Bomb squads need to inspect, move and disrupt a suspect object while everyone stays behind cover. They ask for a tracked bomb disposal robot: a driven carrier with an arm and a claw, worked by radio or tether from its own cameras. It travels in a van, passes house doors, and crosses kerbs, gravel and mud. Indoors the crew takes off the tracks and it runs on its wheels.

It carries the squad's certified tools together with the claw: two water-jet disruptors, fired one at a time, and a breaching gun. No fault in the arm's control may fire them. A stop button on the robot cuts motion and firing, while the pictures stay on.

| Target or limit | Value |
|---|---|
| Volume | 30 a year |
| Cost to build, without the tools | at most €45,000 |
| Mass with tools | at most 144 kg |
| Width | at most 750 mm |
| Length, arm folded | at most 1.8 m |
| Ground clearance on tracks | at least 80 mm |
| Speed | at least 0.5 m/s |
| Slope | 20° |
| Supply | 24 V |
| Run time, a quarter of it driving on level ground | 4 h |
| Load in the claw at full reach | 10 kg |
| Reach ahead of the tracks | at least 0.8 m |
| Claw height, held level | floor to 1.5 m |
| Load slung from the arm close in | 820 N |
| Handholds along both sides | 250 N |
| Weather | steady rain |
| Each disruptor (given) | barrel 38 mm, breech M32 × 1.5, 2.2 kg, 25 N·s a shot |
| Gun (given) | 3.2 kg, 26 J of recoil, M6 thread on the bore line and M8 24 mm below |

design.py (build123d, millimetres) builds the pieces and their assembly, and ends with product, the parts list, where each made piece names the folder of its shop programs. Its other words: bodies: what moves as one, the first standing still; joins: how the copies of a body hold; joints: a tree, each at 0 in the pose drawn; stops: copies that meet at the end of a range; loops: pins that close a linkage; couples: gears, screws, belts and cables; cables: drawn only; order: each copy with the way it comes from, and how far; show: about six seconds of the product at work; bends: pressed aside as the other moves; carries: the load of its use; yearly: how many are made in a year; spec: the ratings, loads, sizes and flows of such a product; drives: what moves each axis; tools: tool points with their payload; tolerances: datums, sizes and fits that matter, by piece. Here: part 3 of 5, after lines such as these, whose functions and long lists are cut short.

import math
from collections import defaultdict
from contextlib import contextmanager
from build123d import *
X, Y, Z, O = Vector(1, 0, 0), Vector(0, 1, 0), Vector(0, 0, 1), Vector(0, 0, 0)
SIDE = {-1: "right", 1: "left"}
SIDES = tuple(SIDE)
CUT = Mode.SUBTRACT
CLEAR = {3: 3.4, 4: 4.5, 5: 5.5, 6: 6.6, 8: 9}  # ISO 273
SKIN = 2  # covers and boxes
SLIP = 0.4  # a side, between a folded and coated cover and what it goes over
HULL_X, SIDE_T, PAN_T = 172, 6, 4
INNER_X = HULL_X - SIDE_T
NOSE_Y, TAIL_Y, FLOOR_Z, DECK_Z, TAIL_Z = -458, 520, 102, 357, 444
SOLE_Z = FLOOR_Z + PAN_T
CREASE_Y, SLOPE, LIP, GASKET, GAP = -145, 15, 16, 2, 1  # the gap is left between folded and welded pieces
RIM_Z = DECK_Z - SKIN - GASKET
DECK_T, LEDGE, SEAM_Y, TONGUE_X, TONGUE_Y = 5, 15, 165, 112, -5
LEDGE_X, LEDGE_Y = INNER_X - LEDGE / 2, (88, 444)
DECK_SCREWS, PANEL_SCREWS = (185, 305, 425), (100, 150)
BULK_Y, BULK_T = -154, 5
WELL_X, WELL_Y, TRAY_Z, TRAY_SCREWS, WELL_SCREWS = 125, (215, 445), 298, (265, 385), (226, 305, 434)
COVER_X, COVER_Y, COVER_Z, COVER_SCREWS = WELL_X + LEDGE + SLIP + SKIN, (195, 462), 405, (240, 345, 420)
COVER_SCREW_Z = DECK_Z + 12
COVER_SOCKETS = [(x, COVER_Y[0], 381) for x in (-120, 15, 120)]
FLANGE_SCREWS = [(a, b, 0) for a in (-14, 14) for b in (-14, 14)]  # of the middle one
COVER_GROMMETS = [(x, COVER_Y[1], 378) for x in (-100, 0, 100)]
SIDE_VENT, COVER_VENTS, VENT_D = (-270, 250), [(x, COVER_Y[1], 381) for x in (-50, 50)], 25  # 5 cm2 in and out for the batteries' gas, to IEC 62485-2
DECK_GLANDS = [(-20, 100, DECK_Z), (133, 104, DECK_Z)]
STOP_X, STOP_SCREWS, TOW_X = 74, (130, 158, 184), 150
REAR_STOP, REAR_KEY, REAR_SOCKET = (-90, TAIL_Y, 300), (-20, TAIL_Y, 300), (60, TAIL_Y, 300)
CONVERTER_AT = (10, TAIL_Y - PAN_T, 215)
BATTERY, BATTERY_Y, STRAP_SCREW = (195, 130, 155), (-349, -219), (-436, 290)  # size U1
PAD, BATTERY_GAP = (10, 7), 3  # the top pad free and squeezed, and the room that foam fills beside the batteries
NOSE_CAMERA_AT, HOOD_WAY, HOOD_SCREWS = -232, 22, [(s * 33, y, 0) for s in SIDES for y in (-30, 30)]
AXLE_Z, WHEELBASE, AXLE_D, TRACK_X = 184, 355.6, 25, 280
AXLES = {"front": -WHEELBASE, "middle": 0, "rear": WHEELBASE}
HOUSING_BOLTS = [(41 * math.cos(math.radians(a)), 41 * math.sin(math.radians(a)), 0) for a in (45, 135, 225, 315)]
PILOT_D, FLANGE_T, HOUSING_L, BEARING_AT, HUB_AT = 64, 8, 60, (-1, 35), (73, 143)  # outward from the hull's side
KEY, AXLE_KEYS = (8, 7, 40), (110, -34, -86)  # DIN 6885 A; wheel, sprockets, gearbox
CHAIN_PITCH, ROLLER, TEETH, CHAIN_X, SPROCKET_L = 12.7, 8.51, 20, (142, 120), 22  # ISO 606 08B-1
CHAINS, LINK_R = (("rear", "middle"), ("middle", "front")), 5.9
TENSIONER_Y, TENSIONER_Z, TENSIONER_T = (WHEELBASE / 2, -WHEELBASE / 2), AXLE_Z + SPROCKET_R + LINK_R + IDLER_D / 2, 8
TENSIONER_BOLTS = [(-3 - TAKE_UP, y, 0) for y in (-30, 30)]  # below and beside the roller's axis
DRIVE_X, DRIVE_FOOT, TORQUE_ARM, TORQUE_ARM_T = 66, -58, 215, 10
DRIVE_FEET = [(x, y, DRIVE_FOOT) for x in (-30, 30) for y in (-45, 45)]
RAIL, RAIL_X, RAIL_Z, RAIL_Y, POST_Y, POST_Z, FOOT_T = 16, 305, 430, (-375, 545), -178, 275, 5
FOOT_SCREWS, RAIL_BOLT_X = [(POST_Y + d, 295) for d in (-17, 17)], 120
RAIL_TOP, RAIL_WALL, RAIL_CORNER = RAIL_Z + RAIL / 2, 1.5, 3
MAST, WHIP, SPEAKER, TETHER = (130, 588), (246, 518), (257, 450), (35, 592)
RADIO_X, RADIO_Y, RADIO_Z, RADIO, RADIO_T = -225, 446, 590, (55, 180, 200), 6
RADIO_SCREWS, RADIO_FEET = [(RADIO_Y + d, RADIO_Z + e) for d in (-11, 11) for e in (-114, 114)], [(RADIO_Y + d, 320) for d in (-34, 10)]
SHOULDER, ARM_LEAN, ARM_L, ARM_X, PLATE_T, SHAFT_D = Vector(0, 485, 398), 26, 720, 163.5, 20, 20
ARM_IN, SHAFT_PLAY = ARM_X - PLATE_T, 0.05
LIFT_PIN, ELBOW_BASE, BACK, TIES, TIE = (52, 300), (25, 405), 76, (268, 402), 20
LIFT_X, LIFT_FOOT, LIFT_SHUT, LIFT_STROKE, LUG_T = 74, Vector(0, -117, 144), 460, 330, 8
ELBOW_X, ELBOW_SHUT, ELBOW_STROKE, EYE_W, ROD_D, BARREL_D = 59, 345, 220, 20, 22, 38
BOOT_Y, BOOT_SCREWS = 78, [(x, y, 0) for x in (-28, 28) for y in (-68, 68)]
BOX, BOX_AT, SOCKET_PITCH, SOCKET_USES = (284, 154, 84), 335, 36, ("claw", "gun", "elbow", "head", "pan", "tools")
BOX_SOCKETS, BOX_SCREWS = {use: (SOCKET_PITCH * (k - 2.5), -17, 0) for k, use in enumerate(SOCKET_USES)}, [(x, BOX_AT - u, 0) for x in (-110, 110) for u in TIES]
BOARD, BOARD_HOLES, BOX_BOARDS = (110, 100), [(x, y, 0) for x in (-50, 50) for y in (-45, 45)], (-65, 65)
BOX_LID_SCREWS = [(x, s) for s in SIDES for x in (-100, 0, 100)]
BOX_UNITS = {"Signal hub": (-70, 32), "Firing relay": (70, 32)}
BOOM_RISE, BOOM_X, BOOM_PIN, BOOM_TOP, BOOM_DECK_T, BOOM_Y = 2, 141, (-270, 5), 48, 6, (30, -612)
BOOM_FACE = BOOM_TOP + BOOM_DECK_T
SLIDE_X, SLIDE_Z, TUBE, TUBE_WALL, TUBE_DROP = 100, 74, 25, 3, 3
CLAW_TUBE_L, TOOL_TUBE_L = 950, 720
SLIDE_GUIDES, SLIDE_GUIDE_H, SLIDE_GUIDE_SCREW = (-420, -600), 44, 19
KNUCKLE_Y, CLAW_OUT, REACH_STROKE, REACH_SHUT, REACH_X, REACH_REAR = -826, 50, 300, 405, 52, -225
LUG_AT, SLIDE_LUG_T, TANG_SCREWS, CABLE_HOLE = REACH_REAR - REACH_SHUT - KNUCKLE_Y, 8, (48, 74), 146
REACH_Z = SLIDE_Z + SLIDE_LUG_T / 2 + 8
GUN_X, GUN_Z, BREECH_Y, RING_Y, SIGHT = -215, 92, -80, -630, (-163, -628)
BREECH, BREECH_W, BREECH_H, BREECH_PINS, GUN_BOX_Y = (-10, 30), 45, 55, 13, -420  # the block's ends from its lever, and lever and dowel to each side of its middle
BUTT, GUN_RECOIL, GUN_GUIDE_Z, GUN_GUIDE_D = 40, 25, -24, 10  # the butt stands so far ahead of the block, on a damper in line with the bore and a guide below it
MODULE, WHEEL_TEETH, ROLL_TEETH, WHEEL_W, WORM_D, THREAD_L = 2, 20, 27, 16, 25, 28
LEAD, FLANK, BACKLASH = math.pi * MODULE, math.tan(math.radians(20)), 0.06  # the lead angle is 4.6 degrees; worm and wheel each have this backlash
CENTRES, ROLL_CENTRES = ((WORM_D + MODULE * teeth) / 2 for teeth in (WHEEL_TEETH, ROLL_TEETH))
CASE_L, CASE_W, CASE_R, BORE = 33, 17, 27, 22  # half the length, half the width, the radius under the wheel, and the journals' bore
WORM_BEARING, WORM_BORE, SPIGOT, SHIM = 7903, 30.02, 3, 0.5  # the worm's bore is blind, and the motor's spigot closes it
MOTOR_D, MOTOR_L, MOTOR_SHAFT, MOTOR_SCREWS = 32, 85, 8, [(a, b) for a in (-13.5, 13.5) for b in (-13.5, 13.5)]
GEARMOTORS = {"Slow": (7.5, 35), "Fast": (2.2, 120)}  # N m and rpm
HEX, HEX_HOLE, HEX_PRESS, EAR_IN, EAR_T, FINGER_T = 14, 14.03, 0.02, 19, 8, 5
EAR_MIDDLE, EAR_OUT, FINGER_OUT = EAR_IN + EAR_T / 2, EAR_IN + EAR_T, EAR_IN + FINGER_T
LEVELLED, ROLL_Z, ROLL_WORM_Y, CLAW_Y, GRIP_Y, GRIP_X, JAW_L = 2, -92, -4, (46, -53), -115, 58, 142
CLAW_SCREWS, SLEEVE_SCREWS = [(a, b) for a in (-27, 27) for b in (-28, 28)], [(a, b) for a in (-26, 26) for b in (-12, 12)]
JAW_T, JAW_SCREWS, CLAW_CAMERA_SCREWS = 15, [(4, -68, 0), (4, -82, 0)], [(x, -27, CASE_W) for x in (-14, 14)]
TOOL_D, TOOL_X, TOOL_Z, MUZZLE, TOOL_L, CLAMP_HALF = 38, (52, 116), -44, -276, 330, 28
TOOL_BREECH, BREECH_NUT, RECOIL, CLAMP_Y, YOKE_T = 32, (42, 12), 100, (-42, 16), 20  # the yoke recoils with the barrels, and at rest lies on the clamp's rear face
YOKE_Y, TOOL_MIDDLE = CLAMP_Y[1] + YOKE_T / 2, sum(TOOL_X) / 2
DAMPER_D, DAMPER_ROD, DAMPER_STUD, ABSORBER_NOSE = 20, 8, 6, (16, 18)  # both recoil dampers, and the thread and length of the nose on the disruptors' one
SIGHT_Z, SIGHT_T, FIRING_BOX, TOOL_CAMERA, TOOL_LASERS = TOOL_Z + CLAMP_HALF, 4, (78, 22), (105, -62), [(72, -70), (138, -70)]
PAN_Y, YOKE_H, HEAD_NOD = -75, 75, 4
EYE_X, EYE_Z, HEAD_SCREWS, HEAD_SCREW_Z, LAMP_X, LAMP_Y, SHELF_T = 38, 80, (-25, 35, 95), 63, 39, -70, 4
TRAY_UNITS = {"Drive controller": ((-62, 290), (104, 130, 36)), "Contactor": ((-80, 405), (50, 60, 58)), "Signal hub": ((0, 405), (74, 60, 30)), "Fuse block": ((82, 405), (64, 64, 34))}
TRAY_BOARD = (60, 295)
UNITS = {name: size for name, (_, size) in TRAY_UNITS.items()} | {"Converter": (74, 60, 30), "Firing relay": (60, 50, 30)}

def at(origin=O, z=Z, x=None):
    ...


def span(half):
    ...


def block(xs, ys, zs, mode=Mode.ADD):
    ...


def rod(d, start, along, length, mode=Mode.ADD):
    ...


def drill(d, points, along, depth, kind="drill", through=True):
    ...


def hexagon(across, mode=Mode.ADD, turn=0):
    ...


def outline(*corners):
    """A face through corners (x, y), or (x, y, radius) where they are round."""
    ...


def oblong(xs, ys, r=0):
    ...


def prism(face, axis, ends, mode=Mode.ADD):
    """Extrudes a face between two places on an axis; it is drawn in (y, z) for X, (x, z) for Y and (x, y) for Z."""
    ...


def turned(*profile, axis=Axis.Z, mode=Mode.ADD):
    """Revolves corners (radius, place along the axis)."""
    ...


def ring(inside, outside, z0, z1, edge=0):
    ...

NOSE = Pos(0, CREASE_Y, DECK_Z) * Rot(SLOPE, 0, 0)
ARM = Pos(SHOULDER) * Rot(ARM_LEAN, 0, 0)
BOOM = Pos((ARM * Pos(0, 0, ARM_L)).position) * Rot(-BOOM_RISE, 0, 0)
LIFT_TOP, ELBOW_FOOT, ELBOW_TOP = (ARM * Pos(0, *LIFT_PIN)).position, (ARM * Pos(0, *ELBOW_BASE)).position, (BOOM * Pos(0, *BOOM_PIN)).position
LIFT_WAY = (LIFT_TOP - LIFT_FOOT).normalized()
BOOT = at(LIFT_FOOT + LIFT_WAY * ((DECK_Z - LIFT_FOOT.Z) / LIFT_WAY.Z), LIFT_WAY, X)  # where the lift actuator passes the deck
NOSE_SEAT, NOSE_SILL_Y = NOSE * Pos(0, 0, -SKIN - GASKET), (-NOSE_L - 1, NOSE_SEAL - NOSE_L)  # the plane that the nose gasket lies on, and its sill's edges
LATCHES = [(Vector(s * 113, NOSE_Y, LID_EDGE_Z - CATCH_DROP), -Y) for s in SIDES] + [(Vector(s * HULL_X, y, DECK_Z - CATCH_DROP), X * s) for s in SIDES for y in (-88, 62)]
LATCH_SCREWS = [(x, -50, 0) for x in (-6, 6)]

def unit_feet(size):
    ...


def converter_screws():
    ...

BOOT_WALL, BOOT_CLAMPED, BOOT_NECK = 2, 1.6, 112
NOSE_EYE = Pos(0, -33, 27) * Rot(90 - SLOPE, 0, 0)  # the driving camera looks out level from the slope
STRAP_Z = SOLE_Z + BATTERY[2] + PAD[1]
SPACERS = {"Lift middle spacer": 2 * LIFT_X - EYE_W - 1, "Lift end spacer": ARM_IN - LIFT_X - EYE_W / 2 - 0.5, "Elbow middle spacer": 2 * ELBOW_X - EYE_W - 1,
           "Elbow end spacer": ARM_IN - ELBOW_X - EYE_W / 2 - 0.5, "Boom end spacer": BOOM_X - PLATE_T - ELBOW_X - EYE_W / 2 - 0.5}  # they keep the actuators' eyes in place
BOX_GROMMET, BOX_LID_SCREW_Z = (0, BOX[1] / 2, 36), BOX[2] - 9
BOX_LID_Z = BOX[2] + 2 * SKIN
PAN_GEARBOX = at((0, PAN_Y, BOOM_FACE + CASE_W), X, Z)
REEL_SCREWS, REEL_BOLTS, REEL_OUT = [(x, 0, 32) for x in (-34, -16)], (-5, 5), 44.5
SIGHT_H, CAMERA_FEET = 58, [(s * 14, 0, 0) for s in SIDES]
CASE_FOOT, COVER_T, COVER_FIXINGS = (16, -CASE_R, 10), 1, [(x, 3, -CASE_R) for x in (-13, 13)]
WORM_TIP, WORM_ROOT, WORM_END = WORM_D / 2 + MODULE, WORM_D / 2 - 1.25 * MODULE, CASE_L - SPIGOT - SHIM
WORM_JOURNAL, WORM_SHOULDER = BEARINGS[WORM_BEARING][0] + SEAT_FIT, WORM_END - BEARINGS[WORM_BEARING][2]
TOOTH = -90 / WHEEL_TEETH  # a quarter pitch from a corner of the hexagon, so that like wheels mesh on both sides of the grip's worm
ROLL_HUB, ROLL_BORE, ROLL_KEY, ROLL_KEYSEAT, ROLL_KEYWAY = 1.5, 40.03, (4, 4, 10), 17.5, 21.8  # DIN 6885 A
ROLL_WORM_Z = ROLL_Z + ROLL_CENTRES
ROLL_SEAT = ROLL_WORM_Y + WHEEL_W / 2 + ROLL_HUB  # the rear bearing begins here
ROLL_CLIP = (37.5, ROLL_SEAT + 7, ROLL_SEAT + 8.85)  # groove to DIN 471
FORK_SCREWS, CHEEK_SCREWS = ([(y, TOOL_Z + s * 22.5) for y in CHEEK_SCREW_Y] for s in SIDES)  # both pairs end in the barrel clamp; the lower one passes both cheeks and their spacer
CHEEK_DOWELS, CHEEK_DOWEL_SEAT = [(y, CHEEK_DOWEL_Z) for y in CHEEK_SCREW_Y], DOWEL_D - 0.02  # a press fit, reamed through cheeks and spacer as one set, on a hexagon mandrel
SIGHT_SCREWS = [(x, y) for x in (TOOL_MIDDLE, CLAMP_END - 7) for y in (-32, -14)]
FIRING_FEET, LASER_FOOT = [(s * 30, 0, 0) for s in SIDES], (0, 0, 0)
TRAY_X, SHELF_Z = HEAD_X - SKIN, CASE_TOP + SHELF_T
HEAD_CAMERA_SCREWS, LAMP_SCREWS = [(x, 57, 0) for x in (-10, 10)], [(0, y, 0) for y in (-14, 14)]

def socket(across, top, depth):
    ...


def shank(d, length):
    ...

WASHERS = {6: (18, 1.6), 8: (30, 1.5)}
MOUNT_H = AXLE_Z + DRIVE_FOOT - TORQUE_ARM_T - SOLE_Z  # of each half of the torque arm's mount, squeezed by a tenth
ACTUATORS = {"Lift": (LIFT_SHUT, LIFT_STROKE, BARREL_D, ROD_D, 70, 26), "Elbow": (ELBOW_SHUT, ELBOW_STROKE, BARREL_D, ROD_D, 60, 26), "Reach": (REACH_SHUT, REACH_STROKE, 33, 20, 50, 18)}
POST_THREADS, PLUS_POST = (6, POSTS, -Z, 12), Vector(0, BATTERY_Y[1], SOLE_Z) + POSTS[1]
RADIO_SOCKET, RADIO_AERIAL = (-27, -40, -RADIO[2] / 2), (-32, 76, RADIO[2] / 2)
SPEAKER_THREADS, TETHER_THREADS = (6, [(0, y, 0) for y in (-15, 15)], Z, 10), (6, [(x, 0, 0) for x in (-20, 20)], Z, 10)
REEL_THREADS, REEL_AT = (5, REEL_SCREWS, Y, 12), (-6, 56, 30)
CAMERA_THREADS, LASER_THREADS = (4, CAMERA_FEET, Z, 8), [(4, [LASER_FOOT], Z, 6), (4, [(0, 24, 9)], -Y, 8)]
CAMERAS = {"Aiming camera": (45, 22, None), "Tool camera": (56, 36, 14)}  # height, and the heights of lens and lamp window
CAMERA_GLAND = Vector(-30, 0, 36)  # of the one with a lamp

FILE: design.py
def make_camera(name):
    high, lens, lamp = CAMERAS[name]
    with BuildPart() as camera:
        prism(oblong(span(22), (0, high), 3), Y, span(21))
        drill(19, [(0, -21, lens)], Y, 3)
        if lamp:
            drill(14, [(0, -21, lamp)], Y, 2)
            rod(13, CAMERA_GLAND, X, 8)
        drill(4, [(x, -21, z) for x in (-17, 17) for z in (5, high - 5)], Y, 1.5)
        drill(*CAMERA_THREADS)
    return camera.part


def make_small_lens():
    with BuildPart() as lens:
        turned((0, 0), (9.5, 0), (9.5, 6), (7, 6), (6, 2), (0, 3))
    return lens.part


def make_laser():
    with BuildPart() as laser:
        prism(oblong(span(8), (0, 18), 3), Y, (-22, 24))
        for holes in LASER_THREADS:
            drill(*holes)
    return laser.part


def make_laser_nose():
    with BuildPart() as nose:
        turned((0, 0), (8.5, 0), (8.5, 11), (7.5, 12), (3, 12), (3, 6), (0, 6))
    return nose.part


def make_claw_camera():
    with BuildPart() as camera:
        prism(oblong(span(17), (-31, 32), 3), Z, (0, 2))
        block(span(11), (-10, 30), (2, 14))
        prism(oblong(span(24), (13, 49), 3), Y, (-12, 32))
        drill(19, [(8, -12, 31)], Y, 3)
        lamp = Vector(-13, -12, 29)
        rod(15, lamp, -Y, 9)
        rod(10, lamp - Y * 9, Y, 3, CUT)
        drill(4, [(x, -12, z) for x in (-20, 20) for z in (17, 45)], Y, 1.5)  # screws of the face
        drill(CLEAR[3], [(x, y, 0) for x, y, _ in CLAW_CAMERA_SCREWS], Z, 2)
    return camera.part


def make_nose_camera():
    with BuildPart() as camera:
        prism(oblong(span(24), span(21), 2), Z, (-26, 0))
        drill(14, [O], -Z, 4)
        drill(6, [(16 * math.cos(math.radians(a)), 14 * math.sin(math.radians(a)), 0) for a in range(0, 360, 45)], -Z, 2)
    return camera.part


def make_head_camera():
    z = EYE_Z - SHELF_Z
    with BuildPart() as camera:
        prism(oblong(span(20), (0, 56), 3), Y, (-44, 50))
        block(span(17), (50, 64), (0, 3))
        rod(52, (0, -42, z), -Y, 4)
        rod(47, (0, -46, z), -Y, 20)
        for d, y in ((38, -62), (26, -59), (14, -57)):
            rod(d, (0, y, z), -Y, 10, CUT)
        drill(CLEAR[4], HEAD_CAMERA_SCREWS, Z, 3)
    return camera.part


def make_lens_ring():
    with BuildPart() as bezel:
        turned((23.5, 0), (26, 0), (26, 23), (25, 24), (23.5, 24))
    return bezel.part


LAMP_THREADS = (4, LAMP_SCREWS, Z, 6)


def make_spot_lamp():
    with BuildPart() as lamp:
        prism(oblong(span(31), (0, 66), 4), Y, (-30, 42))
        drill(*LAMP_THREADS)
    return lamp.part


def make_spot_bezel():
    with BuildPart() as bezel:
        turned((0, 0), (30, 0), (30, 10), (27, 14), (22, 14), (22, 11), (19, 11), (8, 2), (5, 7), (0, 8))
    return bezel.part


def make_flood_lamp():
    with BuildPart() as lamp:
        block(span(9), span(22), (0, 10))
        rod(52, (0, 30, 35), -Y, 40)
        rod(68, (0, -10, 35), -Y, 34)
        rod(56, (0, -44, 35), Y, 4, CUT)
        drill(*LAMP_THREADS)
    return lamp.part


def make_flood_face():
    with BuildPart() as face:
        ring(0, 56, 0, 2)
        with BuildSketch(Plane.XY.offset(2)):
            for r, count in ((8, 6), (15, 12), (22, 18)):
                with PolarLocations(r, count):
                    Circle(2.5)
        extrude(amount=2)
    return face.part


FIRING_THREADS, FIRING_SOCKETS, FIRING_KEY = (4, FIRING_FEET, Z, 8), [(-26, 22, 36), (24, 22, 36)], (-4, -22, 32)


def make_firing_box():
    with BuildPart() as box:
        prism(oblong(span(42), (0, 52), 4), Y, span(22))
        prism(oblong(span(43), (-1, 53)) - oblong(span(41.4), (0.6, 51.4), 3.4), Y, (-16, -15), CUT)  # the lid's seam
        drill(6, [(x, -22, z) for x in (-36, 36) for z in (6, 46)], Y, 1.5)
        drill(5, [(-42, y, z) for y in (-10, 16) for z in (9, 43)], X, 1.5)  # screws of the side cover
        rod(16, FIRING_KEY, -Y, 5)
        block((FIRING_KEY[0] - 1, FIRING_KEY[0] + 1), (-27, -24), (FIRING_KEY[2] - 4, FIRING_KEY[2] + 4), CUT)
        for p in FIRING_SOCKETS:
            rod(23, p, Y, 15)
        drill(*FIRING_THREADS)
    return box.part


BREECH_L = MUZZLE + TOOL_L - CLAMP_Y[1]


def make_disruptor():  # a sealed, certified tool: only its outside is drawn
    r = TOOL_BREECH / 2
    with BuildPart() as tool:
        turned((0, 0), (r - 1, 0), (r, 1), (r, BREECH_L), (TOOL_D / 2, BREECH_L), (TOOL_D / 2, TOOL_L - 58), (0, TOOL_L - 58))
    return tool.part


def make_breech_nut():  # knurled
    with BuildPart() as nut:
        ring(TOOL_BREECH, BREECH_NUT[0], 0, BREECH_NUT[1], 0.8)
    return nut.part


def make_disruptor_nozzle():
    with BuildPart() as nozzle:
        turned((0, 0), (TOOL_D / 2, 0), (TOOL_D / 2, 4), (17.5, 5), (17.5, 9), (20.5, 10), (20.5, 44), (14, 58), (8, 58), (8, 46), (0, 46))
        with BuildSketch(Plane.XY.offset(14)):  # knurl
            with PolarLocations(20.7, 24):
                Circle(0.9)
        extrude(amount=26, mode=CUT)
    return nozzle.part


PISTON_D, PISTON_L, ABSORBER_L, ABSORBER_HEAD = 14, 8, 150, 30
ABSORBER_STUD = (CLAMP_Y[0] - CLAMP_Y[1], CLAMP_Y[0] - CLAMP_Y[1] - YOKE_T - 9)


def make_shock_absorber():  # it is pulled, and lies forward between the barrels; along z from the shoulder of its nose
    r, rod_r, bore, (thread, nose) = DAMPER_D / 2, DAMPER_ROD / 2 + 0.03, PISTON_D / 2 + 0.03, ABSORBER_NOSE
    floor = ABSORBER_HEAD + RECOIL + PISTON_L + 2
    with BuildPart() as body:
        turned((rod_r, -nose), (thread / 2 - 0.8, -nose), (thread / 2, 0.8 - nose), (thread / 2, 0), (r, 0), (r, ABSORBER_L - 1), (r - 1, ABSORBER_L), (0, ABSORBER_L),
               (0, floor), (bore, floor), (bore, ABSORBER_HEAD), (rod_r, ABSORBER_HEAD))
        for s in SIDES:  # spanner flats
            block((s * 8.5, s * r), span(r), (ABSORBER_L - 9, ABSORBER_L), CUT)
    return body.part


def plunger(piston, shoulder, tip):
    """A damper's rod along z, from its piston back to a shoulder and a stud."""
    r, stud, wide = DAMPER_ROD / 2, DAMPER_STUD / 2, PISTON_D / 2
    with BuildPart() as ram:
        turned((0, tip), (stud - 0.6, tip), (stud, tip + 0.6), (stud, shoulder), (r, shoulder), (r, piston), (wide, piston), (wide, piston + PISTON_L), (0, piston + PISTON_L))
    return ram.part


def make_absorber_plunger():
    return plunger(ABSORBER_HEAD + RECOIL, *ABSORBER_STUD)


GUN_DAMPER_L, GUN_DAMPER_HEAD, GUN_STUD, GUN_GUIDE_THREAD = 88, 16, 10, (8, 13)


def make_gun_damper():  # along z from its nose
    r, rod_r, bore, floor = DAMPER_D / 2, DAMPER_ROD / 2 + 0.03, PISTON_D / 2 + 0.03, GUN_DAMPER_HEAD + GUN_RECOIL + PISTON_L + 3
    with BuildPart() as body:
        turned((rod_r, 0), (r - 0.8, 0), (r, 0.8), (r, GUN_DAMPER_L - 8), (8, GUN_DAMPER_L - 8), (8, GUN_DAMPER_L), (0, GUN_DAMPER_L), (0, floor), (bore, floor), (bore, GUN_DAMPER_HEAD), (rod_r, GUN_DAMPER_HEAD))
        for s in SIDES:  # spanner flats
            block((s * 7, s * r), span(r), (GUN_DAMPER_L - 8, GUN_DAMPER_L), CUT)
    return body.part


def make_gun_damper_rod():
    return plunger(GUN_DAMPER_HEAD + 1, -GUN_RECOIL, -GUN_RECOIL - GUN_STUD)


def make_gun_guide():  # ISO 7379, along z from its shoulder's foot; its head is the gun's forward stop
    r, head, (thread, length) = GUN_GUIDE_D / 2 - 0.02, BUTT + BREECH[1] - BREECH[0], GUN_GUIDE_THREAD
    with BuildPart() as screw:
        turned(*shank(thread, length), (r, 0), (r, head), (8, head), (8, head + 6.2), (7.2, head + 7), (0, head + 7))
        socket(5, head + 7, 4)
    return screw.part


GUN_THREADS = [(DAMPER_STUD, [(0, -BUTT, 0)], -Y, GUN_STUD + 3), (GUN_GUIDE_THREAD[0], [(0, -BUTT, GUN_GUIDE_Z)], -Y, GUN_GUIDE_THREAD[1] + 3)]


def make_breaching_gun():  # a certified tool: only its outside is drawn, from the breech block along -y
    with BuildPart() as gun:
        prism(outline((-BUTT, 16, 5), (-200, 16, 3), (-200, -52, 3), (-104, -54, 6), (-96, -76, 10), (-BUTT, -76, 10)), X, span(16))
        block((-16, -8), (-180, -110), (-10, 8), CUT)
        rod(8, (-8, -126, -1), -X, 20)  # bolt handle
        rod(11, (-16, -76, -12), -X, 5)  # cross pin
        rod(22, (0, -200, 0), -Y, 668)
        rod(17, (0, -868, 0), Y, 20, CUT)
        block(span(3), (-520, -200), (8, 15))
        for y in range(-506, -220, 40):  # the rib's vents
            block(span(3), (y, y + 28), (11.2, 13), CUT)
        with BuildSketch(Plane.XZ.offset(200)):
            with Locations((0, -28)):
                RectangleRounded(48, 50, 20)
        extrude(amount=296)
        rod(32, (0, -496, -30), -Y, 18)
        for holes in GUN_THREADS:
            drill(*holes)
    return gun.part


def make_gun_solenoid():
    with BuildPart() as coil:
        turned((0, 0), (8, 0), (8, 14), (19, 14), (19, 48), (21, 48), (21, 56), (6, 56), (6, 60), (0, 60))
        with BuildSketch():  # its jam nut
            hexagon(22)
        extrude(amount=6)
    return coil.part


def make_clamping_lever():
    with BuildPart() as lever:
        turned(*shank(8, 18), (9, 0), (9, 8), (11, 10), (11, 24), (0, 26))
        rod(11, (0, 0, 17), X, 72)
        rod(15, (72, 0, 17), X, 16)
    return lever.part


KNOB_STUD = 16


def make_knob():
    with BuildPart() as knob:
        turned(*shank(8, KNOB_STUD), (9, 0), (9, 5), (24, 7, 2), (24, 19, 5), (0, 21))
    return knob.part


# ---------------------------------------------------------------- where each copy goes, in the order of assembly

places, bodies, steps, frames = defaultdict(list), defaultdict(list, hull=[]), [[]], [("hull", Location())]
joins, joints, stops, couples, loops, drives = [], [], [], [], [], []


@contextmanager
def on(body, frame=None):
    """What follows belongs to that body and is given in that frame."""
    frames.append((body, frame or frames[-1][1]))
    yield
    frames.pop()


def spot(p=O):
    return [round(v, 3) for v in (frames[-1][1] * Pos(Vector(p))).position]


def heading(v):
    return [round(a - b, 6) for a, b in zip((frames[-1][1] * Pos(v)).position, frames[-1][1].position)]


def step(copies, come, **how):
    """come: the direction that they come from, or their moves from their place outward."""
    if isinstance(come, list) and len(come) == 1:
        come = come[0]
    if isinstance(come, list):
        how["path"] = [heading(move) for move in come]
    elif come:
        how.update({"from": heading(come.normalized()), "travel": round(come.length) if come.length > 1.5 else 400})
    steps[-1].append({"put": copies, **how})


def copy(piece, place, body=None):
    places[piece].append(frames[-1][1] * place)
    bodies[body or frames[-1][0]].append(name := f"{piece}-{len(places[piece])}")
    return name


def put(piece, place, come=Z, join=None, to=(), **how):
    names = [copy(piece, p) for p in (place if isinstance(place, list) else [place])]
    step(names, come, **how)
    joins.extend([name, other, join] for name in names for other in ([to] if isinstance(to, str) else to))
    return names if isinstance(place, list) else names[0]


def put_unit(come, *parts):
    names = [copy(*part) for part in parts]
    step(names, come)
    return names


@contextmanager
def group(name, come=Z, **how):
    steps.append([])
    yield
    inner = steps.pop()
    steps[-1].append({"group": name, "steps": inner})
    step(["@" + name], come, **how)


def screws(kind, d, length, points, out, then=()):
    # those in tapped metal are set with medium thread locker, which is not listed as a join
    return put(f"{kind} screw M{d}x{length}", [at(p, out) for p in points], [out * (length + 2), *then])


def nuts(d, points, out, then=()):
    return put(f"Lock nut M{d}", [at(p, out) for p in points], [out * (2 * d), *then])


def end_screw(d, point, out, then=()):
    put(f"Washer M{d}", at(point, out), [out * 6, *then])
    screws("Button", d, 2 * d, [Vector(point) + out * WASHERS[d][1]], out, then)


def hinge(name, parent, child, point, axis, turn=None, kind="hinge", **how):
    joints.append({"name": name, "type": kind, "on": parent, "moves": child, "at": spot(point), "axis": heading(axis), **({"range": list(turn)} if turn else {}), **how})


def drive(joint, by, rated, speed, peak=None):
    drives.append({"joint": joint, "by": by, "rated": rated, "peak": peak or rated, "speed": speed, "brake": True})


def connector(point, out, wall=SKIN):
    put("Socket", at(point, out), out * 20)
    put("Panel nut", at(Vector(point) - out * wall, out * -1), out * -14)


def vent(point, out, wall):
    put("Vent", at(point, out, Z), out * 20)
    put("Vent nut", at(Vector(point) - out * wall, out * -1, Z.cross(out)), out * -14)


def bearing(size, place, come, inner_body, outer_body):
    return put_unit(come, (f"Bearing {size} inner ring", place, inner_body), (f"Bearing {size} outer ring", place, outer_body))

def board(place, come, host):
    """A motor board on four standoffs that are pressed into a sheet; the sheet's far face lies at the place."""
    with on(frames[-1][0], frames[-1][1] * place):
        put("Standoff", [Pos(p) for p in BOARD_HOLES], Z * 10, "press", host)
        put("Motor board", Pos(0, 0, 8), come)
        screws("Button", 3, 6, [Vector(p) + Z * 9.6 for p in BOARD_HOLES], Z)


def fit_hull():
    tub = put("Hull pan", Location())
    sides = [put("Hull side", Pos(s * (HULL_X - SIDE_T / 2) - SIDE_T / 2, 0, 0), X * s, "weld", tub) for s in SIDES]  # TIG fillets
    sill = put("Nose sill", NOSE_SEAT, Z, "weld", [tub, *sides])  # a sealing weld outside, dressed flush
    wall = put("Bulkhead", Pos(0, BULK_Y, 0), Z, "weld", [tub, *sides])
    put("Actuator lug", [Pos(s * LIFT_X + e * (12 + LUG_T / 2), 0, 0) for s in SIDES for e in SIDES], Z, "weld", [tub, wall])
    for s, side in zip(SIDES, sides):
        put("Deck ledge", Pos(s * LEDGE_X, 0, DECK_Z - DECK_T), Z, "weld", side)
    ledges = put("Battery ledge", [Pos(s * (BATTERY[0] / 2 + BATTERY_GAP + 5), 0, SOLE_Z) for s in SIDES], Z, "weld", tub)
    blocks = put("Battery stop", [Pos(s * STOP_X, NOSE_Y + PAN_T, 0) for s in SIDES], [Y * 15, Z * 400])
    for s, ledge, stop in zip(SIDES, ledges, blocks):
        put("Battery pad", [at((s * (BATTERY[0] / 2 + BATTERY_GAP), y, SOLE_Z + 5.5), X * -s, Y) for y in (BATTERY_Y[0] + 31, BATTERY_Y[1] - 31)], X * (-s * 10), "glue", ledge)
        put("Battery pad", at((s * STOP_X, BATTERY_Y[0] - BATTERY[1] / 2 - BATTERY_GAP, STOP_SCREWS[1]), Y, Z), Y * 10, "glue", stop)
    screws("Button", 5, 16, [(s * STOP_X, NOSE_Y, z) for s in SIDES for z in STOP_SCREWS], -Y)
    screws("Cap", 8, 16, [(s * TOW_X, NOSE_Y, AXLE_Z) for s in SIDES], -Y)  # accessory points
    nuts(8, [(s * TOW_X, NOSE_Y + PAN_T, AXLE_Z) for s in SIDES], Y)
    for piece, point in (("Stop button", REAR_STOP), ("Key switch", REAR_KEY)):
        put(piece, at(point, Y), Y)
        put("Switch nut", at(Vector(point) - Y * PAN_T, -Y), Y * -50)
    connector(REAR_SOCKET, Y, PAN_T)
    put("Socket cap", at(REAR_SOCKET, Y), Y)
    put("Converter", at(CONVERTER_AT, -Y, X), [Y * -60, Z * 400])
    screws("Button", 4, 10, converter_screws(), Y)
    for s in SIDES:
        vent((s * HULL_X, *SIDE_VENT), X * s, SIDE_T)
        put("Screw plug", at(LIFT_FOOT + X * (s * HULL_X), X * s), X * (s * 14))
    return sides, sill


def fit_tensioner(roller, ahead):
    way = [Z * 35, ahead * 65, X * 400]
    hinge(roller, "hull", roller, O, Z)
    with group(roller, way):
        put("Tensioner post", Pos(0, 0, TENSIONER_T))
        with on(roller):
            put("Tensioner", Pos(0, 0, TENSIONER_T + 0.15), -Z)
        put("Tensioner plate", Location(), -Z)
        put("Sunk screw M8x25", at(Z * 0.24, -Z), Z * -27)
    put("Coach bolt", [Pos(Vector(p) + Z * TENSIONER_T) for p in TENSIONER_BOLTS], way)
    nuts(8, [Vector(p) - Z * SIDE_T for p in TENSIONER_BOLTS], -Z)


def fit_drive(s):
    side, sprockets = SIDE[s], {}
    for name, y in AXLES.items():
        wheel = f"{side} {name} wheel"
        with on("hull", at((s * HULL_X, y, AXLE_Z), X * s, Z)):
            hinge(wheel, "hull", wheel, O, Z * s)
            with group(f"{side} {name} axle"):
                with group(f"{side} {name} shaft"), on(wheel):
                    shaft = put("Drive axle" if name == "rear" else "Stub axle", Location())
                    rings = [bearing(6205, Pos(0, 0, z), way, wheel, "hull") for z, way in zip(BEARING_AT, (-Z, Z))]
                    joins.extend([inner, shaft, "press"] for inner, _ in rings)
                put("Axle housing", Location())
                put("Bore circlip", Pos(0, 0, BEARING_AT[0] - 2), -Z)
                with on(wheel):
                    put("Axle sleeve", Location())
                put("Shaft seal", Pos(0, 0, HOUSING_L - 7), Z, "press", f"Axle housing-{len(places['Axle housing'])}")
                with on(wheel):
                    put("Axle key", [Pos(AXLE_D / 2 - 4, 0, z) for z in AXLE_KEYS[:3 if name == "rear" else 2]], X)
            screws("Cap", 8, 25, [Vector(p) + Z * FLANGE_T for p in HOUSING_BOLTS], Z)
            nuts(8, [Vector(p) - Z * SIDE_T for p in HOUSING_BOLTS], -Z)
            with on(wheel):
                for k in [k for k, pair in enumerate(CHAINS) if name in pair]:
                    place = Pos(0, 0, CHAIN_X[k] - HULL_X)
                    sprockets[name, k] = put("Sprocket", place, [Z * (-102 if name == "rear" else -50), X * 400])
                    screws("Set", 6, 6, [(place * Pos(AXLE_D / 2 + 3 + 6, 0, 11)).position], X, [X * 32, Z * -30, X * 400])
    for y, (name, _) in zip(TENSIONER_Y, CHAINS):
        with on("hull", at((s * INNER_X, y, TENSIONER_Z), X * -s, Z)):
            fit_tensioner(f"{side} {name} chain roller", Y * -s)
    middle, mount = Vector(s * DRIVE_X, WHEELBASE, AXLE_Z), Vector(s * DRIVE_X, WHEELBASE - TORQUE_ARM, SOLE_Z)
    with group(f"{side} gearmotor", [X * (-s * 45), Z * 400]):
        with group(f"{side} torque arm"):
            put("Torque arm", Pos(middle + Z * DRIVE_FOOT))
            for up in (Z, -Z):
                put("Mount rubber", at(mount + Z * (MOUNT_H + TORQUE_ARM_T / 2) + up * (TORQUE_ARM_T / 2), up), up * 10)
            put("Mount sleeve", Pos(mount), Z * 35)
        unit = put_unit(Z, ("Drive gearbox", Pos(middle)), ("Drive motor", Pos(middle + Z * 48)), ("Drive output", at(middle, X * s, Z), f"{side} rear wheel"))
        screws("Button", 8, 25, [middle + p - Z * TORQUE_ARM_T for p in DRIVE_FEET], -Z)
    top = mount + Z * (2 * MOUNT_H + TORQUE_ARM_T)
    put("Washer M8", Pos(top), [Z * 5, Y * -120, Z * 400])
    screws("Button", 8, 45, [mount - Z * PAN_T], -Z)
    nuts(8, [top + Z * WASHERS[8][1]], Z, [Y * -120, Z * 400])
    drive(f"{side} rear wheel", [unit[0], unit[2]], 80, 222, 160)
    return side, sprockets


def fit_chains(s, side, sprockets):
    for k, (driver, driven) in enumerate(CHAINS):
        chain = put("Drive chain", at((s * CHAIN_X[k], AXLES[driver], AXLE_Z), X, -Y), None, in_place="wound")
        couples.append({"follows": f"{side} {driven} wheel", "drive": f"{side} {driver} wheel", "between": [sprockets[driven, k], sprockets[driver, k]], "belt": chain})


def fit_electronics():
    with group("rear deck"):
        put("Rear deck", Pos(0, 0, DECK_Z))
        put("Cover ledge", [Pos(s * (WELL_X + LEDGE / 2), 0, DECK_Z) for s in SIDES])
        screws("Button", 5, 16, [(s * (WELL_X + LEDGE / 2), y, DECK_Z - DECK_T) for s in SIDES for y in WELL_SCREWS], -Z)
    screws("Button", 5, 16, [(s * LEDGE_X, y, DECK_Z) for s in SIDES for y in DECK_SCREWS], Z)
    with group("electronics"):
        tray = put("Electronics tray", Location())
        board(Pos(*TRAY_BOARD, TRAY_Z), Z, tray)
        for name, ((x, y), size) in TRAY_UNITS.items():
            put(name, Pos(x, y, TRAY_Z + SKIN))
            screws("Button", 4, 8, [(x, y + q[1], TRAY_Z) for q in unit_feet(size)], -Z)
    for s in SIDES:
        screws("Button", 5, 10, [(s * (WELL_X - SKIN), y, COVER_SCREW_Z) for y in TRAY_SCREWS], X * -s)
    for y in BATTERY_Y:
        put("Battery", Pos(0, y, SOLE_Z))
    with group("battery strap"):
        strap = put("Battery strap", Location())
        put("Strap pad", Pos(0, 0, STRAP_Z), -Z, "glue", strap)
    screws("Button", 6, 16, [(0, STRAP_SCREW[0], FLOOR_Z)], -Z)
    nuts(6, [(0, STRAP_SCREW[0], SOLE_Z + 3)], Z)
    screws("Button", 6, 16, [(0, BULK_Y - 3, STRAP_SCREW[1])], -Y)
    nuts(6, [(0, BULK_Y + BULK_T, STRAP_SCREW[1])], Y)
    put("Battery fuse", Pos(PLUS_POST), Z * 60)
    screws("Button", 6, 12, [PLUS_POST + Z * 3], Z)


def actuator(kind, side, parent, child, foot, top, across, come):
    """Hung between a pin on one link and a pin on the next."""
    shut, stroke, name, way = *ACTUATORS[kind][:2], f"{side} {kind.lower()}", (top - foot).normalized()
    out = round((top - foot).length - shut, 2)
    pair = put_unit(come, (f"{kind} actuator", at(foot, way, across), f"{name} barrel"), (f"{kind} rod", at(top, way, across), f"{name} rod"))
    hinge(f"{name} swing", parent, f"{name} barrel", foot, X, (-25, 25))
    hinge(f"{name} stroke", f"{name} barrel", f"{name} rod", top, way, (-out, stroke - out), "slide")
    loops.append({"between": [f"{name} rod", child], "at": spot(top), "axis": [1, 0, 0]})
    return pair


def fit_lift():
    pairs = []
    for s, side in SIDE.items():
        across = X * (s * LIFT_X)
        pairs.append(actuator("Lift", side, "hull", "lower arm", LIFT_FOOT + across, LIFT_TOP + across, X * -s, Z * 700))
        put("Shoulder screw", at(LIFT_FOOT + X * (s * (LIFT_X - 20)), X * s), [X * (s * 58), Z * 400])
        nuts(10, [LIFT_FOOT + X * (s * (LIFT_X - 20))], X * -s, [Y * -20, Z * 400])
    return pairs


def fit_covers(sides, nose_sill):
    along = LIFT_WAY * 600
    # the seams of the screwed panels, the covers' corners and the grommets are closed with sealant, which is not drawn
    with group("boot panel", [Z * (DECK_T + 1), along]):
        panel = put("Boot panel", Pos(0, 0, DECK_Z))
        sill = put("Lid sill", Pos(0, 0, DECK_Z - DECK_T), -Z, "weld", panel)
    screws("Button", 5, 16, [(s * LEDGE_X, y, DECK_Z) for s in SIDES for y in PANEL_SCREWS], Z)
    for s in SIDES:
        put("Boot", Pos(s * LIFT_X, 0, 0) * BOOT, along)
        put("Boot spacer", [Pos(s * LIFT_X + x, BOOT_Y + y, DECK_Z) for x, y, _ in BOOT_SCREWS], Z * 6)
        put("Boot plate", Pos(s * LIFT_X, BOOT_Y, DECK_Z + BOOT_CLAMPED), along)
        screws("Button", 4, 10, [(s * LIFT_X + x, BOOT_Y + y, DECK_Z + BOOT_CLAMPED + SKIN) for x, y, _ in BOOT_SCREWS], Z)
    put("Gland", [Pos(p) for p in DECK_GLANDS], Z * 12)
    put("Sill gasket", Pos(0, 0, DECK_Z - DECK_T), Z * 20, "glue", sill)
    put("Cover gasket", Pos(0, 0, DECK_Z), [Z * 45, LIFT_WAY * 70, X * 400], "glue", "Rear deck-1")
    # in service the cover comes off rearward between the arm plates, once the mast is unscrewed
    with group("deck cover", [Z * 45, LIFT_WAY * 70, X * 400]):
        cover = put("Deck cover", Location())
        for p in COVER_SOCKETS[::2]:
            connector(p, -Y)
        with on("hull", at(COVER_SOCKETS[1], -Y, X)):
            put("Flanged socket", Location(), Z * 20)
            screws("Button", 3, 12, [Vector(p) + Z * 3 for p in FLANGE_SCREWS], Z)
            nuts(3, [Vector(p) - Z * SKIN for p in FLANGE_SCREWS], -Z, [Z * -10, Y * -80])
        put("Grommet", [at(p, Y) for p in COVER_GROMMETS], Y * 10, "snap", cover)
        for p in COVER_VENTS:
            vent(p, Y, SKIN)
    for s in SIDES:
        screws("Button", 5, 10, [(s * COVER_X, y, COVER_SCREW_Z) for y in COVER_SCREWS], X * s)
    put("Plug", [at(p, -Y) for p in COVER_SOCKETS[::2]], Y * -14)
    put("Socket cap", at(COVER_SOCKETS[1], -Y), Y * -14)
    put("Radio bracket", Location(), -X)
    screws("Button", 6, 12, [(-HULL_X - RADIO_T, y, z) for y, z in RADIO_FEET], -X)
    fit_rails()
    put("Nose gasket", NOSE_SEAT, Z, "glue", [*sides, nose_sill])
    for s, side in zip(SIDES, sides):
        put("Side gasket", Pos(s * (HULL_X - SIDE_T / 2), 0, RIM_Z), Z, "glue", side)
    with group("nose lid"):
        lid = put("Nose lid", Location())
        for p, way in LATCHES:
            put("Lid catch", at(p + way * (SKIN + GAP), way, Z.cross(way)), way, "weld", lid)
        with on("hull", NOSE * Pos(0, NOSE_CAMERA_AT, 0)):
            put("Lid grommet", Pos(0, HOOD_WAY, 0), Z * 10, "snap", lid)
            hood = put("Nose hood", Location())
            screws("Button", 3, 12, [Vector(p) + Z * 5 for p in HOOD_SCREWS], Z)
            nuts(3, [Vector(p) - Z * SKIN for p in HOOD_SCREWS], -Z)
            put("Nose camera", NOSE_EYE * Pos(0, 3, 0), Plane(NOSE_EYE).z_dir, "glue", hood)
    for p, way in LATCHES:
        with on("hull", at(p, way, Z.cross(way))):
            put("Latch", Location(), Z * 20)
            screws("Button", 3, 6, [Vector(q) + Z * 1.2 for q in LATCH_SCREWS], Z)


def fit_rails():
    with group("rail frame"):
        rear = put("Rear rail", Pos(-RAIL_X - RAIL / 2, RAIL_Y[1] + RAIL / 2, RAIL_Z))
        rails = [put("Side rail", at((s * RAIL_X, RAIL_Y[0], RAIL_Z), Z, Y), Z, "weld", rear) for s in SIDES]  # MIG fillets
        for s, tube in zip(SIDES, rails):
            arm = put("Rail arm", at((s * (HULL_X + FOOT_T + RAIL), POST_Y, RAIL_Z), Z, X * s), Z, "weld", tube)
            post = put("Rail post", at((s * (HULL_X + FOOT_T + RAIL / 2), POST_Y, POST_Z), Y, Z), Z, "weld", arm)
            put("Rail foot", Pos(s * (HULL_X + FOOT_T / 2), 0, 0), -Z, "weld", post)
        put("Rear shelf", Pos(0, 0, RAIL_TOP), Z, "weld", rear)
        put("Speaker shelf", Pos(0, 0, RAIL_TOP), Z, "weld", [rear, rails[1]])
        put("Rail spacer", [at((s * RAIL_BOLT_X, TAIL_Y, RAIL_Z), Y) for s in SIDES], Y * -20)
    for s, tube in zip(SIDES, rails):
        screws("Button", 6, 12, [(s * (HULL_X + FOOT_T), y, z) for y, z in FOOT_SCREWS], X * s)
        put("Tube plug", at((s * RAIL_X, RAIL_Y[0], RAIL_Z), -Y, X), Y * -20, "press", tube)
        put("Tube plug", at((s * (RAIL_X + RAIL / 2), RAIL_Y[1] + RAIL / 2, RAIL_Z), X * s, Y), X * (s * 20), "press", rear)
    screws("Cap", 6, 55, [(s * RAIL_BOLT_X, RAIL_Y[1] + RAIL, RAIL_Z) for s in SIDES], Y)
    nuts(6, [(s * RAIL_BOLT_X, TAIL_Y - PAN_T, RAIL_Z) for s in SIDES], -Y)


def fit_rear():
    top, radio = RAIL_TOP + 3, Vector(RADIO_X, RADIO_Y, RADIO_Z)
    for piece, where, threads in (("Speaker", SPEAKER, SPEAKER_THREADS), ("Tether reel", TETHER, TETHER_THREADS)):
        put(piece, Pos(*where, top))
        screws("Button", 6, 12, [(where[0] + x, where[1] + y, RAIL_TOP) for x, y, _ in threads[1]], -Z)
    for piece, where in (("Mast aerial", MAST), ("Whip aerial", WHIP)):
        put(piece, Pos(*where, top))
        nuts(8, [(*where, RAIL_TOP)], -Z)
    put("Radio", Pos(radio), -X)
    screws("Button", 5, 8, [(RADIO_X - 3, y, z) for y, z in RADIO_SCREWS], -X)
    put("Radio aerial", Pos(radio + RADIO_AERIAL))
    put("Plug", at(radio + RADIO_SOCKET, -Z), Z * -14)


def pivot(piece, half, point, body):
    with on(body):
        put(piece, at(Vector(0, *point), X), X * (2 * half + 10))
        for s in SIDES:
            end_screw(8, (s * half, *point), X * s)


def spacers(kind, end, inside, point, come):
    put(f"{kind} middle spacer", at((0, *point), X), come)
    put(f"{end} end spacer", [at((s * (inside - SPACERS[f"{end} end spacer"] / 2), *point), X) for s in SIDES], come)


BOX_FRAME = at((0, BACK, BOX_AT), Y, X)


def fit_junction_box():
    with group("junction box"):
        box = put("Junction box", Location())
        for x, s in BOX_LID_SCREWS:
            put("Clinch nut", at((x, s * (BOX[1] / 2 - SKIN), BOX_LID_SCREW_Z), Y * -s), Y * (-s * 10), "press", box)
        for p in BOX_SOCKETS.values():
            connector(p, -Z)
        put("Grommet", at(BOX_GROMMET, Y), Y * 10, "snap", box)
        put("Plug", [at(p, -Z) for p in BOX_SOCKETS.values()], Z * -14)
        for name, middle in BOX_UNITS.items():
            put(name, Pos(*middle, SKIN))
            screws("Button", 4, 8, [Vector(middle) + p for p in unit_feet(UNITS[name])], -Z)
    screws("Button", 5, 12, [Vector(p) + Z * SKIN for p in BOX_SCREWS], Z)
    with group("junction lid"):
        lid = put("Junction lid", Location())
        for x in BOX_BOARDS:
            board(at((x, 0, BOX_LID_Z), -Z, X), Z, lid)
    for s in SIDES:
        screws("Button", 4, 8, [(x, s * (BOX[1] / 2 + SLIP + SKIN), BOX_LID_SCREW_Z) for x, e in BOX_LID_SCREWS if e == s], Y * s)


def fit_lower_arm(lift):
    with on("lower arm", ARM):
        hinge("shoulder", "hull", "lower arm", O, X, (-8, 57))  # the whole stroke of the lift actuators
        drive("shoulder", lift[0], 1450, 4)  # both actuators push, 3 kN each on a lever of 244 to 304 mm; the right one is named for the pair
        for s in SIDES:
            with group(f"{SIDE[s]} arm plate"):
                plate = put("Arm plate", Pos(s * (ARM_X - PLATE_T / 2), 0, 0))
                put("Pivot bush", at((s * ARM_X, 0, 0), X * -s), X * s, "press", plate)
        pivot("Shoulder shaft", HULL_X, (0, 0), "hull")
        spacers("Lift", "Lift", ARM_IN, LIFT_PIN, Y)
        pivot("Arm shaft", ARM_X, LIFT_PIN, "lower arm")
    pairs = [actuator("Elbow", SIDE[s], "lower arm", "boom", ELBOW_FOOT + X * (s * ELBOW_X), ELBOW_TOP + X * (s * ELBOW_X), X, ELBOW_TOP - ELBOW_FOOT) for s in SIDES]
    with on("lower arm", ARM):
        spacers("Elbow", "Elbow", ARM_IN, ELBOW_BASE, Y)
        pivot("Arm shaft", ARM_X, ELBOW_BASE, "lower arm")
        put("Arm tie", [Pos(0, BACK - TIE / 2, u) for u in TIES], Y)
        for s in SIDES:
            screws("Button", 8, 35, [(s * ARM_X, BACK - TIE / 2, u) for u in TIES], X * s)
    with on("lower arm", ARM * BOX_FRAME):
        fit_junction_box()
    return pairs


def worm_shim(s):
    """In the worm's frame: the shim on the floor of the bore, or the one under the motor, which sets the bearings' preload."""
    put("Worm shim", at(Y * (s * WORM_END), Y * s), Y * (CASE_L + 5 - s * WORM_END))


def worm_bearing(joint, s, come):
    return bearing(WORM_BEARING, at(Y * (s * WORM_SHOULDER), Y * s), come, f"{joint} worm", frames[-1][0])[0]


def worm_drive(joint, motor, phase=0, far=None):
    """Worm, bearings and gearmotor in the worm's frame, with the wheel below and the motor at +y. The bearings are pressed on the worm on the bench, by their inner rings, and slide into the bore with it.
    phase: how far the worm has turned since a tooth of the wheel stood straight under it. far: the far bearing, where it and the wheel are in and the worm is screwed past the teeth."""
    turn = Rot(0, phase, 0)
    hinge(f"{joint} worm", frames[-1][0], f"{joint} worm", O, Y)
    if not far:
        worm_shim(-1)
    with group(f"{joint} worm set", Y * 70, **({"lead": round(LEAD, 4), "at": spot()} if far else {})):
        with on(f"{joint} worm"):
            worm = put("Roll worm" if far else "Worm", turn * at(O, Y, -Z), Y)
        joins.extend([worm_bearing(joint, s, Y * (s * 12)), worm, "press"] for s in ((1,) if far else SIDES))
    if far:  # no anvil reaches this ring: it is a sliding fit, held on its shoulder by the preload, and anaerobic retaining compound of medium strength keeps it from creeping
        joins.append([far, worm, "glue"])
    worm_shim(1)
    unit = put_unit(Y * 26, (f"{motor} gearmotor", at(Y * CASE_L, -Y, X)), (f"{motor} motor shaft", turn * at(Y * CASE_L, -Y, -Z), f"{joint} worm"))
    screws("Button", 3, 8, [(a, CASE_L + 3, b) for a, b in MOTOR_SCREWS], Y)
    return worm, unit


def case_drive(joint, motor, wheel_angle=0):
    with on(frames[-1][0], frames[-1][1] * Pos(0, 0, CENTRES)):
        return worm_drive(joint, motor, WHEEL_TEETH * (wheel_angle + TOOTH))


def wheel_cover():
    put("Wheel cover", Location(), -Z * 30)
    screws("Button", 3, 6, [Vector(p) - Z * COVER_T for p in COVER_FIXINGS], -Z)


def worm_wheel(body, frame, come):
    """A wheel between its two journals; it turns about the frame's z and has a corner of its hexagon toward its x."""
    with on(body, frame):
        wheel = put("Worm wheel", Location(), come)
        for s in SIDES:
            put("Journal", at(O, Z * s, X), Z * (s * 16))
    return wheel


def hexagon_axle(piece, half, frame, body, wheel, below=()):
    with on(body, frame):
        put(piece, Location(), Z * (2 * half + 4), "press", wheel)
        for s in SIDES:
            end_screw(6, Z * (s * half), Z * s, below if s < 0 else ())


def on_flats(length, points, out):
    """Set screws that take the play out of a hexagon; the points lie on the shaft's axis."""
    screws("Set", 4, length, [Vector(p) + out * (HEX / 2 + length) for p in points], out, [out * 8])


def geared(joint, worm, wheel, unit, ratio):
    """Thread, bearings and journals together pass 36 per cent. At 54 N m the teeth see 51 MPa of shear and 600 of pressure, where DIN 3996 allows this bronze 128 and 660."""
    torque, rpm = GEARMOTORS[unit[0].split()[0]]
    couples.append({"follows": f"{joint} worm", "drive": joint, "ratio": ratio, "between": [worm, wheel]})
    drive(joint, unit, round(0.36 * torque * abs(ratio)), int(6 * rpm / abs(ratio)))


UPRIGHT, LEVEL = at(O, X, Z), at(O, X, Y)  # a wheel on a cross shaft, with a corner or a flat of its hexagon straight up
EARS = [X * (s * EAR_MIDDLE) for s in SIDES]
KNUCKLES = {s: BOOM * Pos(s * SLIDE_X, KNUCKLE_Y - CLAW_OUT * (s < 0), SLIDE_Z + TUBE_DROP) for s in SIDES}
CLAW, TOOL = [KNUCKLES[s] * Rot(LEVELLED, 0, 0) for s in SIDES]
GRIP = CLAW * Pos(0, GRIP_Y, ROLL_Z)
PAN = BOOM * Pos(PAN_GEARBOX.position)
HEAD = PAN * Pos(0, 0, YOKE_H) * Rot(HEAD_NOD, 0, 0)
GUN, GUN_BOX = BOOM * Pos(GUN_X, BREECH_Y + BREECH[0], GUN_Z), BOOM * at((0, GUN_BOX_Y, BOOM_TOP), -Z, -X)


def fit_slide(s, slide, joint, link, turn, **how):
    out = CLAW_OUT * (s < 0)
    with on(slide, KNUCKLES[s] * Pos(0, 0, -TUBE_DROP)):
        hinge(slide, "boom", slide, O, -Y, (-out, REACH_STROKE - out), "slide")
        with group(f"{slide} tube", Y * -1100):
            tube = put("Claw tube" if s < 0 else "Tool tube", Location())
            put("Slide lug", Pos(0, LUG_AT, -SLIDE_LUG_T / 2), X, "weld", tube)
            for up in (Z, -Z):
                put("Tube grommet", at(Y * CABLE_HOLE + up * (TUBE / 2), up), up * 10, "snap", tube)
    with on("boom", BOOM * Pos(s * SLIDE_X + REACH_X, REACH_REAR, REACH_Z)):
        put("Actuator post", Pos(0, 0, BOOM_FACE - REACH_Z), Z * 60)
        pair = put_unit(Z, ("Reach actuator", at(O, -Y, -Z)), ("Reach rod", at(Y * (-REACH_SHUT - out), -Y, -Z), slide))
        screws("Cap", 8, 60, [Z * 8], Z)
        nuts(8, [Z * (BOOM_TOP - REACH_Z)], -Z)
        with on(slide):
            screws("Button", 8, 25, [(0, -REACH_SHUT - out, 8)], Z)
        drive(slide, pair, 1500, 15)
    with on(slide, KNUCKLES[s]):
        hinge(joint, slide, link, O, X, turn, **how)
        with group(f"{joint} knuckle", Y * -70):
            put("Knuckle", Location())
            worm, unit = case_drive(joint, "Slow", LEVELLED)
            wheel = worm_wheel(link, CLAW * UPRIGHT, X * -60) if s < 0 else worm_wheel(link, TOOL * LEVEL, Y * -60)
            wheel_cover()
        for e in SIDES:
            screws("Button", 5, 10, [(e * TUBE / 2, y, -TUBE_DROP) for y in TANG_SCREWS], X * e)
        geared(joint, worm, wheel, unit, WHEEL_TEETH)
    return wheel


REEL = KNUCKLES[-1] * Pos(0, CASE_L + CLAW_TUBE_L, -TUBE_DROP)
REEL_CLIP = Vector(SLIDE_GUIDE_SCREW - SLIDE_X, SLIDE_GUIDES[0], BOOM_FACE + SLIDE_GUIDE_H)  # the reel pulls its cable from here, along the tube


def fit_reel():
    with on("claw slide", REEL):
        with group("cable reel", [Vector(-20, 0, 20), Z * 200]):
            put("Reel plate", Location())
            put_unit(Y, ("Reel box", Location()), ("Reel drum", at(REEL_AT, X)))
            screws("Cap", 5, 30, [Vector(p) - Y * PLATE_T for p in REEL_SCREWS], -Y)
        screws("Cap", 5, 35, [(-REEL_OUT, -PLATE_T / 2, z) for z in REEL_BOLTS], -X)


def fit_roll_cartridge():
    """Built on the bench, where each ring is pressed home by its own face and the key can be seen."""
    with on("gripper", GRIP):
        put("Grip body", Location())
        with on("gripper", GRIP * at(O, X, -Z)):
            grip = worm_drive("grip", "Slow", -WHEEL_TEETH * TOOTH)
    with on("gripper", CLAW * at(Z * ROLL_Z, Y, Z)):
        sleeve = put("Roll sleeve", Location())
        screws("Cap", 4, 16, [(b, a, GRIP_Y + CASE_L + 10) for a, b in SLEEVE_SCREWS], Z)
        with on("claw"):
            put("Claw plate", at(Z * CLAW_Y[1], -Z, Y))
        rings = [bearing(6809, Pos(0, 0, CLAW_Y[1]), Z, "gripper", "claw")]
        put("Roll spacer", Location())
        put("Roll key", Pos(ROLL_KEYSEAT, 0, ROLL_WORM_Y + 1), X)
        wheel = put("Roll wheel", Pos(0, 0, ROLL_WORM_Y))
        rings.append(bearing(6808, Pos(0, 0, ROLL_SEAT), Z, "gripper", "claw"))
        joins.extend([inner, sleeve, "press"] for inner, _ in rings)
        put("Shaft circlip", Pos(0, 0, ROLL_CLIP[1]))
    return wheel, grip


def fit_jaws(worm, unit):
    with on("gripper", GRIP):
        for s, jaw in zip(SIDES, ("right jaw", "left jaw")):
            pin = GRIP * Pos(s * CENTRES, 0, 0)
            wheel = worm_wheel(jaw, pin, X * (s * 50))
            hinge("grip" if s < 0 else "left jaw", "gripper", jaw, X * (s * CENTRES), Z * s, (0, 38))
            if s < 0:
                geared("grip", worm, wheel, unit, WHEEL_TEETH)  # the two jaws share this torque: 200 N at the tips
            else:
                couples.append({"follows": "left jaw", "drive": "grip worm", "ratio": 1 / WHEEL_TEETH, "between": [wheel, worm]})
            with on(jaw, pin * Rot(0, 90 - 90 * s, 0)):
                with group(jaw, Y * -120):
                    put("Finger", Pos(0, 0, -FINGER_OUT))
                    put("Jaw", Pos(0, 0, JAW_T / 2 - EAR_IN))
                    put("Jaw spacer", Location())
                    put("Jaw", Pos(0, 0, EAR_IN - JAW_T / 2))
                    put("Finger", Pos(0, 0, EAR_IN))
                    screws("Button", 5, 55, [Vector(p) + Z * (s * FINGER_OUT) for p in JAW_SCREWS], Z * s)
                    nuts(5, [Vector(p) - Z * (s * FINGER_OUT) for p in JAW_SCREWS], Z * -s)
            hexagon_axle("Jaw shaft", FINGER_OUT, pin, jaw, wheel)
        put_unit(Z, ("Claw camera", Pos(0, 0, CASE_W)), ("Claw camera lens", at((8, -9, CASE_W + 31), -Y)))
        screws("Button", 3, 6, [Vector(p) + Z * 2 for p in CLAW_CAMERA_SCREWS], Z)


def fit_claw(wrist_wheel):
    (rear, front), roll_worm = CLAW_Y, CLAW * at((0, ROLL_WORM_Y, ROLL_WORM_Z), Z, Y)
    with on("claw", CLAW):
        with group("claw", Z * -60):
            hinge("claw roll", "claw", "gripper", Z * ROLL_Z, Y)
            put("Claw block", Location())
            with on("claw", roll_worm):
                worm_shim(-1)
                far = worm_bearing("claw roll", -1, Y * 70)  # it can't pass the roll wheel, and so goes in first
            with group("roll cartridge", -Y):
                wheel, grip = fit_roll_cartridge()
            screws("Button", 4, 10, [(a, front - 3, ROLL_Z + b) for a, b in CLAW_SCREWS], -Y)
            place = at((0, rear, ROLL_Z), Y, X)
            put_unit(Y, ("Slip ring", place), ("Slip ring rotor", place, "gripper"))
            screws("Button", 4, 10, [(a, rear + 3, ROLL_Z + b) for a, b in CLAW_SCREWS], Y)
            with on("claw", roll_worm):
                worm, unit = worm_drive("claw roll", "Fast", far=far)
            geared("claw roll", worm, wheel, unit, ROLL_TEETH)
            fit_jaws(*grip)
        hexagon_axle("Tilt shaft", EAR_OUT, CLAW * UPRIGHT, "claw", wrist_wheel)
        on_flats(12, EARS, -Y)


def firing_box(place, wall):
    with on(frames[-1][0], place):
        put("Firing box", Location())
        screws("Button", 4, 6 + wall, [Vector(p) - Z * wall for p in FIRING_FEET], -Z)
        put("Plug", [at(p, Y) for p in FIRING_SOCKETS], Y * 14)


def aiming_camera(name, place, wall):
    with on(frames[-1][0], frames[-1][1] * place):
        put_unit(Z, (name, Location()), (f"{name} lens", at((0, -18, CAMERAS[name][1]), -Y)))
        screws("Button", 4, 10, [Vector(p) - Z * wall for p in CAMERA_FEET], -Z)


def laser(place, come):
    put_unit(come, ("Laser sight", place), ("Laser nose", place * at((0, -22, 9), -Y)))

def fit_tool_mount(wheel):
    # A shot is 25 N s, and the firing box fires one barrel at a time. With both fitted 5.3 kg recoil with 59 J, with one alone 3 kg with 104 J.
    # The absorber takes that over 100 mm at 0.7 or 1.2 kN: with the mount's weight 35 or 59 N m at the tilt wheel, whose flanks then see 480 or 630 MPa.
    # Should both fire at once, its 235 J stay within the absorber, and its 127 N m within the teeth's shear strength.
    top, nose, behind = SIGHT_Z + SIGHT_T, at((TOOL_MIDDLE, CLAMP_Y[0], TOOL_Z), -Y, X), YOKE_Y + YOKE_T / 2
    with on("tool mount", TOOL):
        with group("tool mount", Z * -70):
            cheek = put("Clamp cheek", Pos(EAR_MIDDLE, 0, 0))
            clamp = put("Barrel clamp", Pos(0, 0, TOOL_Z), X)
            screws("Sunk", 5, 20, [(EAR_IN + 0.2, y, z) for y, z in CHEEK_SCREWS], -X)
            with group("cheek spacer", X * -20):
                box = put("Cheek spacer", Location())
                right, left = (put("Dowel", [at((s * EAR_OUT, *p), X * -s) for p in CHEEK_DOWELS], X * (s * 20), "press", box) for s in SIDES)
            joins.extend([dowel, cheek, "press"] for dowel in left)
            put("Tool cheek", Pos(-EAR_MIDDLE, 0, 0), X * -20, "press", right)
            screws("Cap", 5, 65, [(-EAR_OUT, *p) for p in FORK_SCREWS], -X)
            absorber, piston = put_unit(Y * -100, ("Shock absorber", nose), ("Absorber plunger", nose, "barrels"))
            with on("barrels"):
                yoke = put("Recoil yoke", Pos(0, YOKE_Y, TOOL_Z), Y * 40)
                nuts(DAMPER_STUD, [(TOOL_MIDDLE, behind, TOOL_Z)], Y)
        hexagon_axle("Tilt shaft", EAR_OUT, TOOL * LEVEL, "tool mount", wheel)
        on_flats(12, EARS, Z)
        with on("barrels"):
            for x in TOOL_X:
                put_unit(Y * -420, ("Disruptor", at((x, MUZZLE + TOOL_L, TOOL_Z), -Y)), ("Disruptor nozzle", at((x, MUZZLE + 58, TOOL_Z), -Y)))
                put("Breech nut", at((x, behind, TOOL_Z), Y), [Y * 25, Z * -100])
                put("Knob", at((x, YOKE_Y, TOOL_Z - TOOL_BREECH / 2 - KNOB_STUD), -Z), Z * -20)
        hinge("recoil", "tool mount", "barrels", nose.position, Y, (0, RECOIL), "slide", holds_by="load")
        stops.extend({"joint": "recoil", "at": end, "between": pair} for end, pair in ((0, [yoke, clamp]), (RECOIL, [piston, absorber])))
        with group("sights", X * 200):
            put("Sight plate", Pos(0, 0, SIGHT_Z))
            firing_box(TOOL * Pos(*FIRING_BOX, top), SIGHT_T)
            for x, y in TOOL_LASERS:
                laser(Pos(x, y, top), Z)
                screws("Button", 4, 8, [(x, y, SIGHT_Z)], -Z)
            aiming_camera("Tool camera", Pos(*TOOL_CAMERA, top), SIGHT_T)
        screws("Button", 5, 12, [(x, y, top) for x, y in SIGHT_SCREWS], Z)
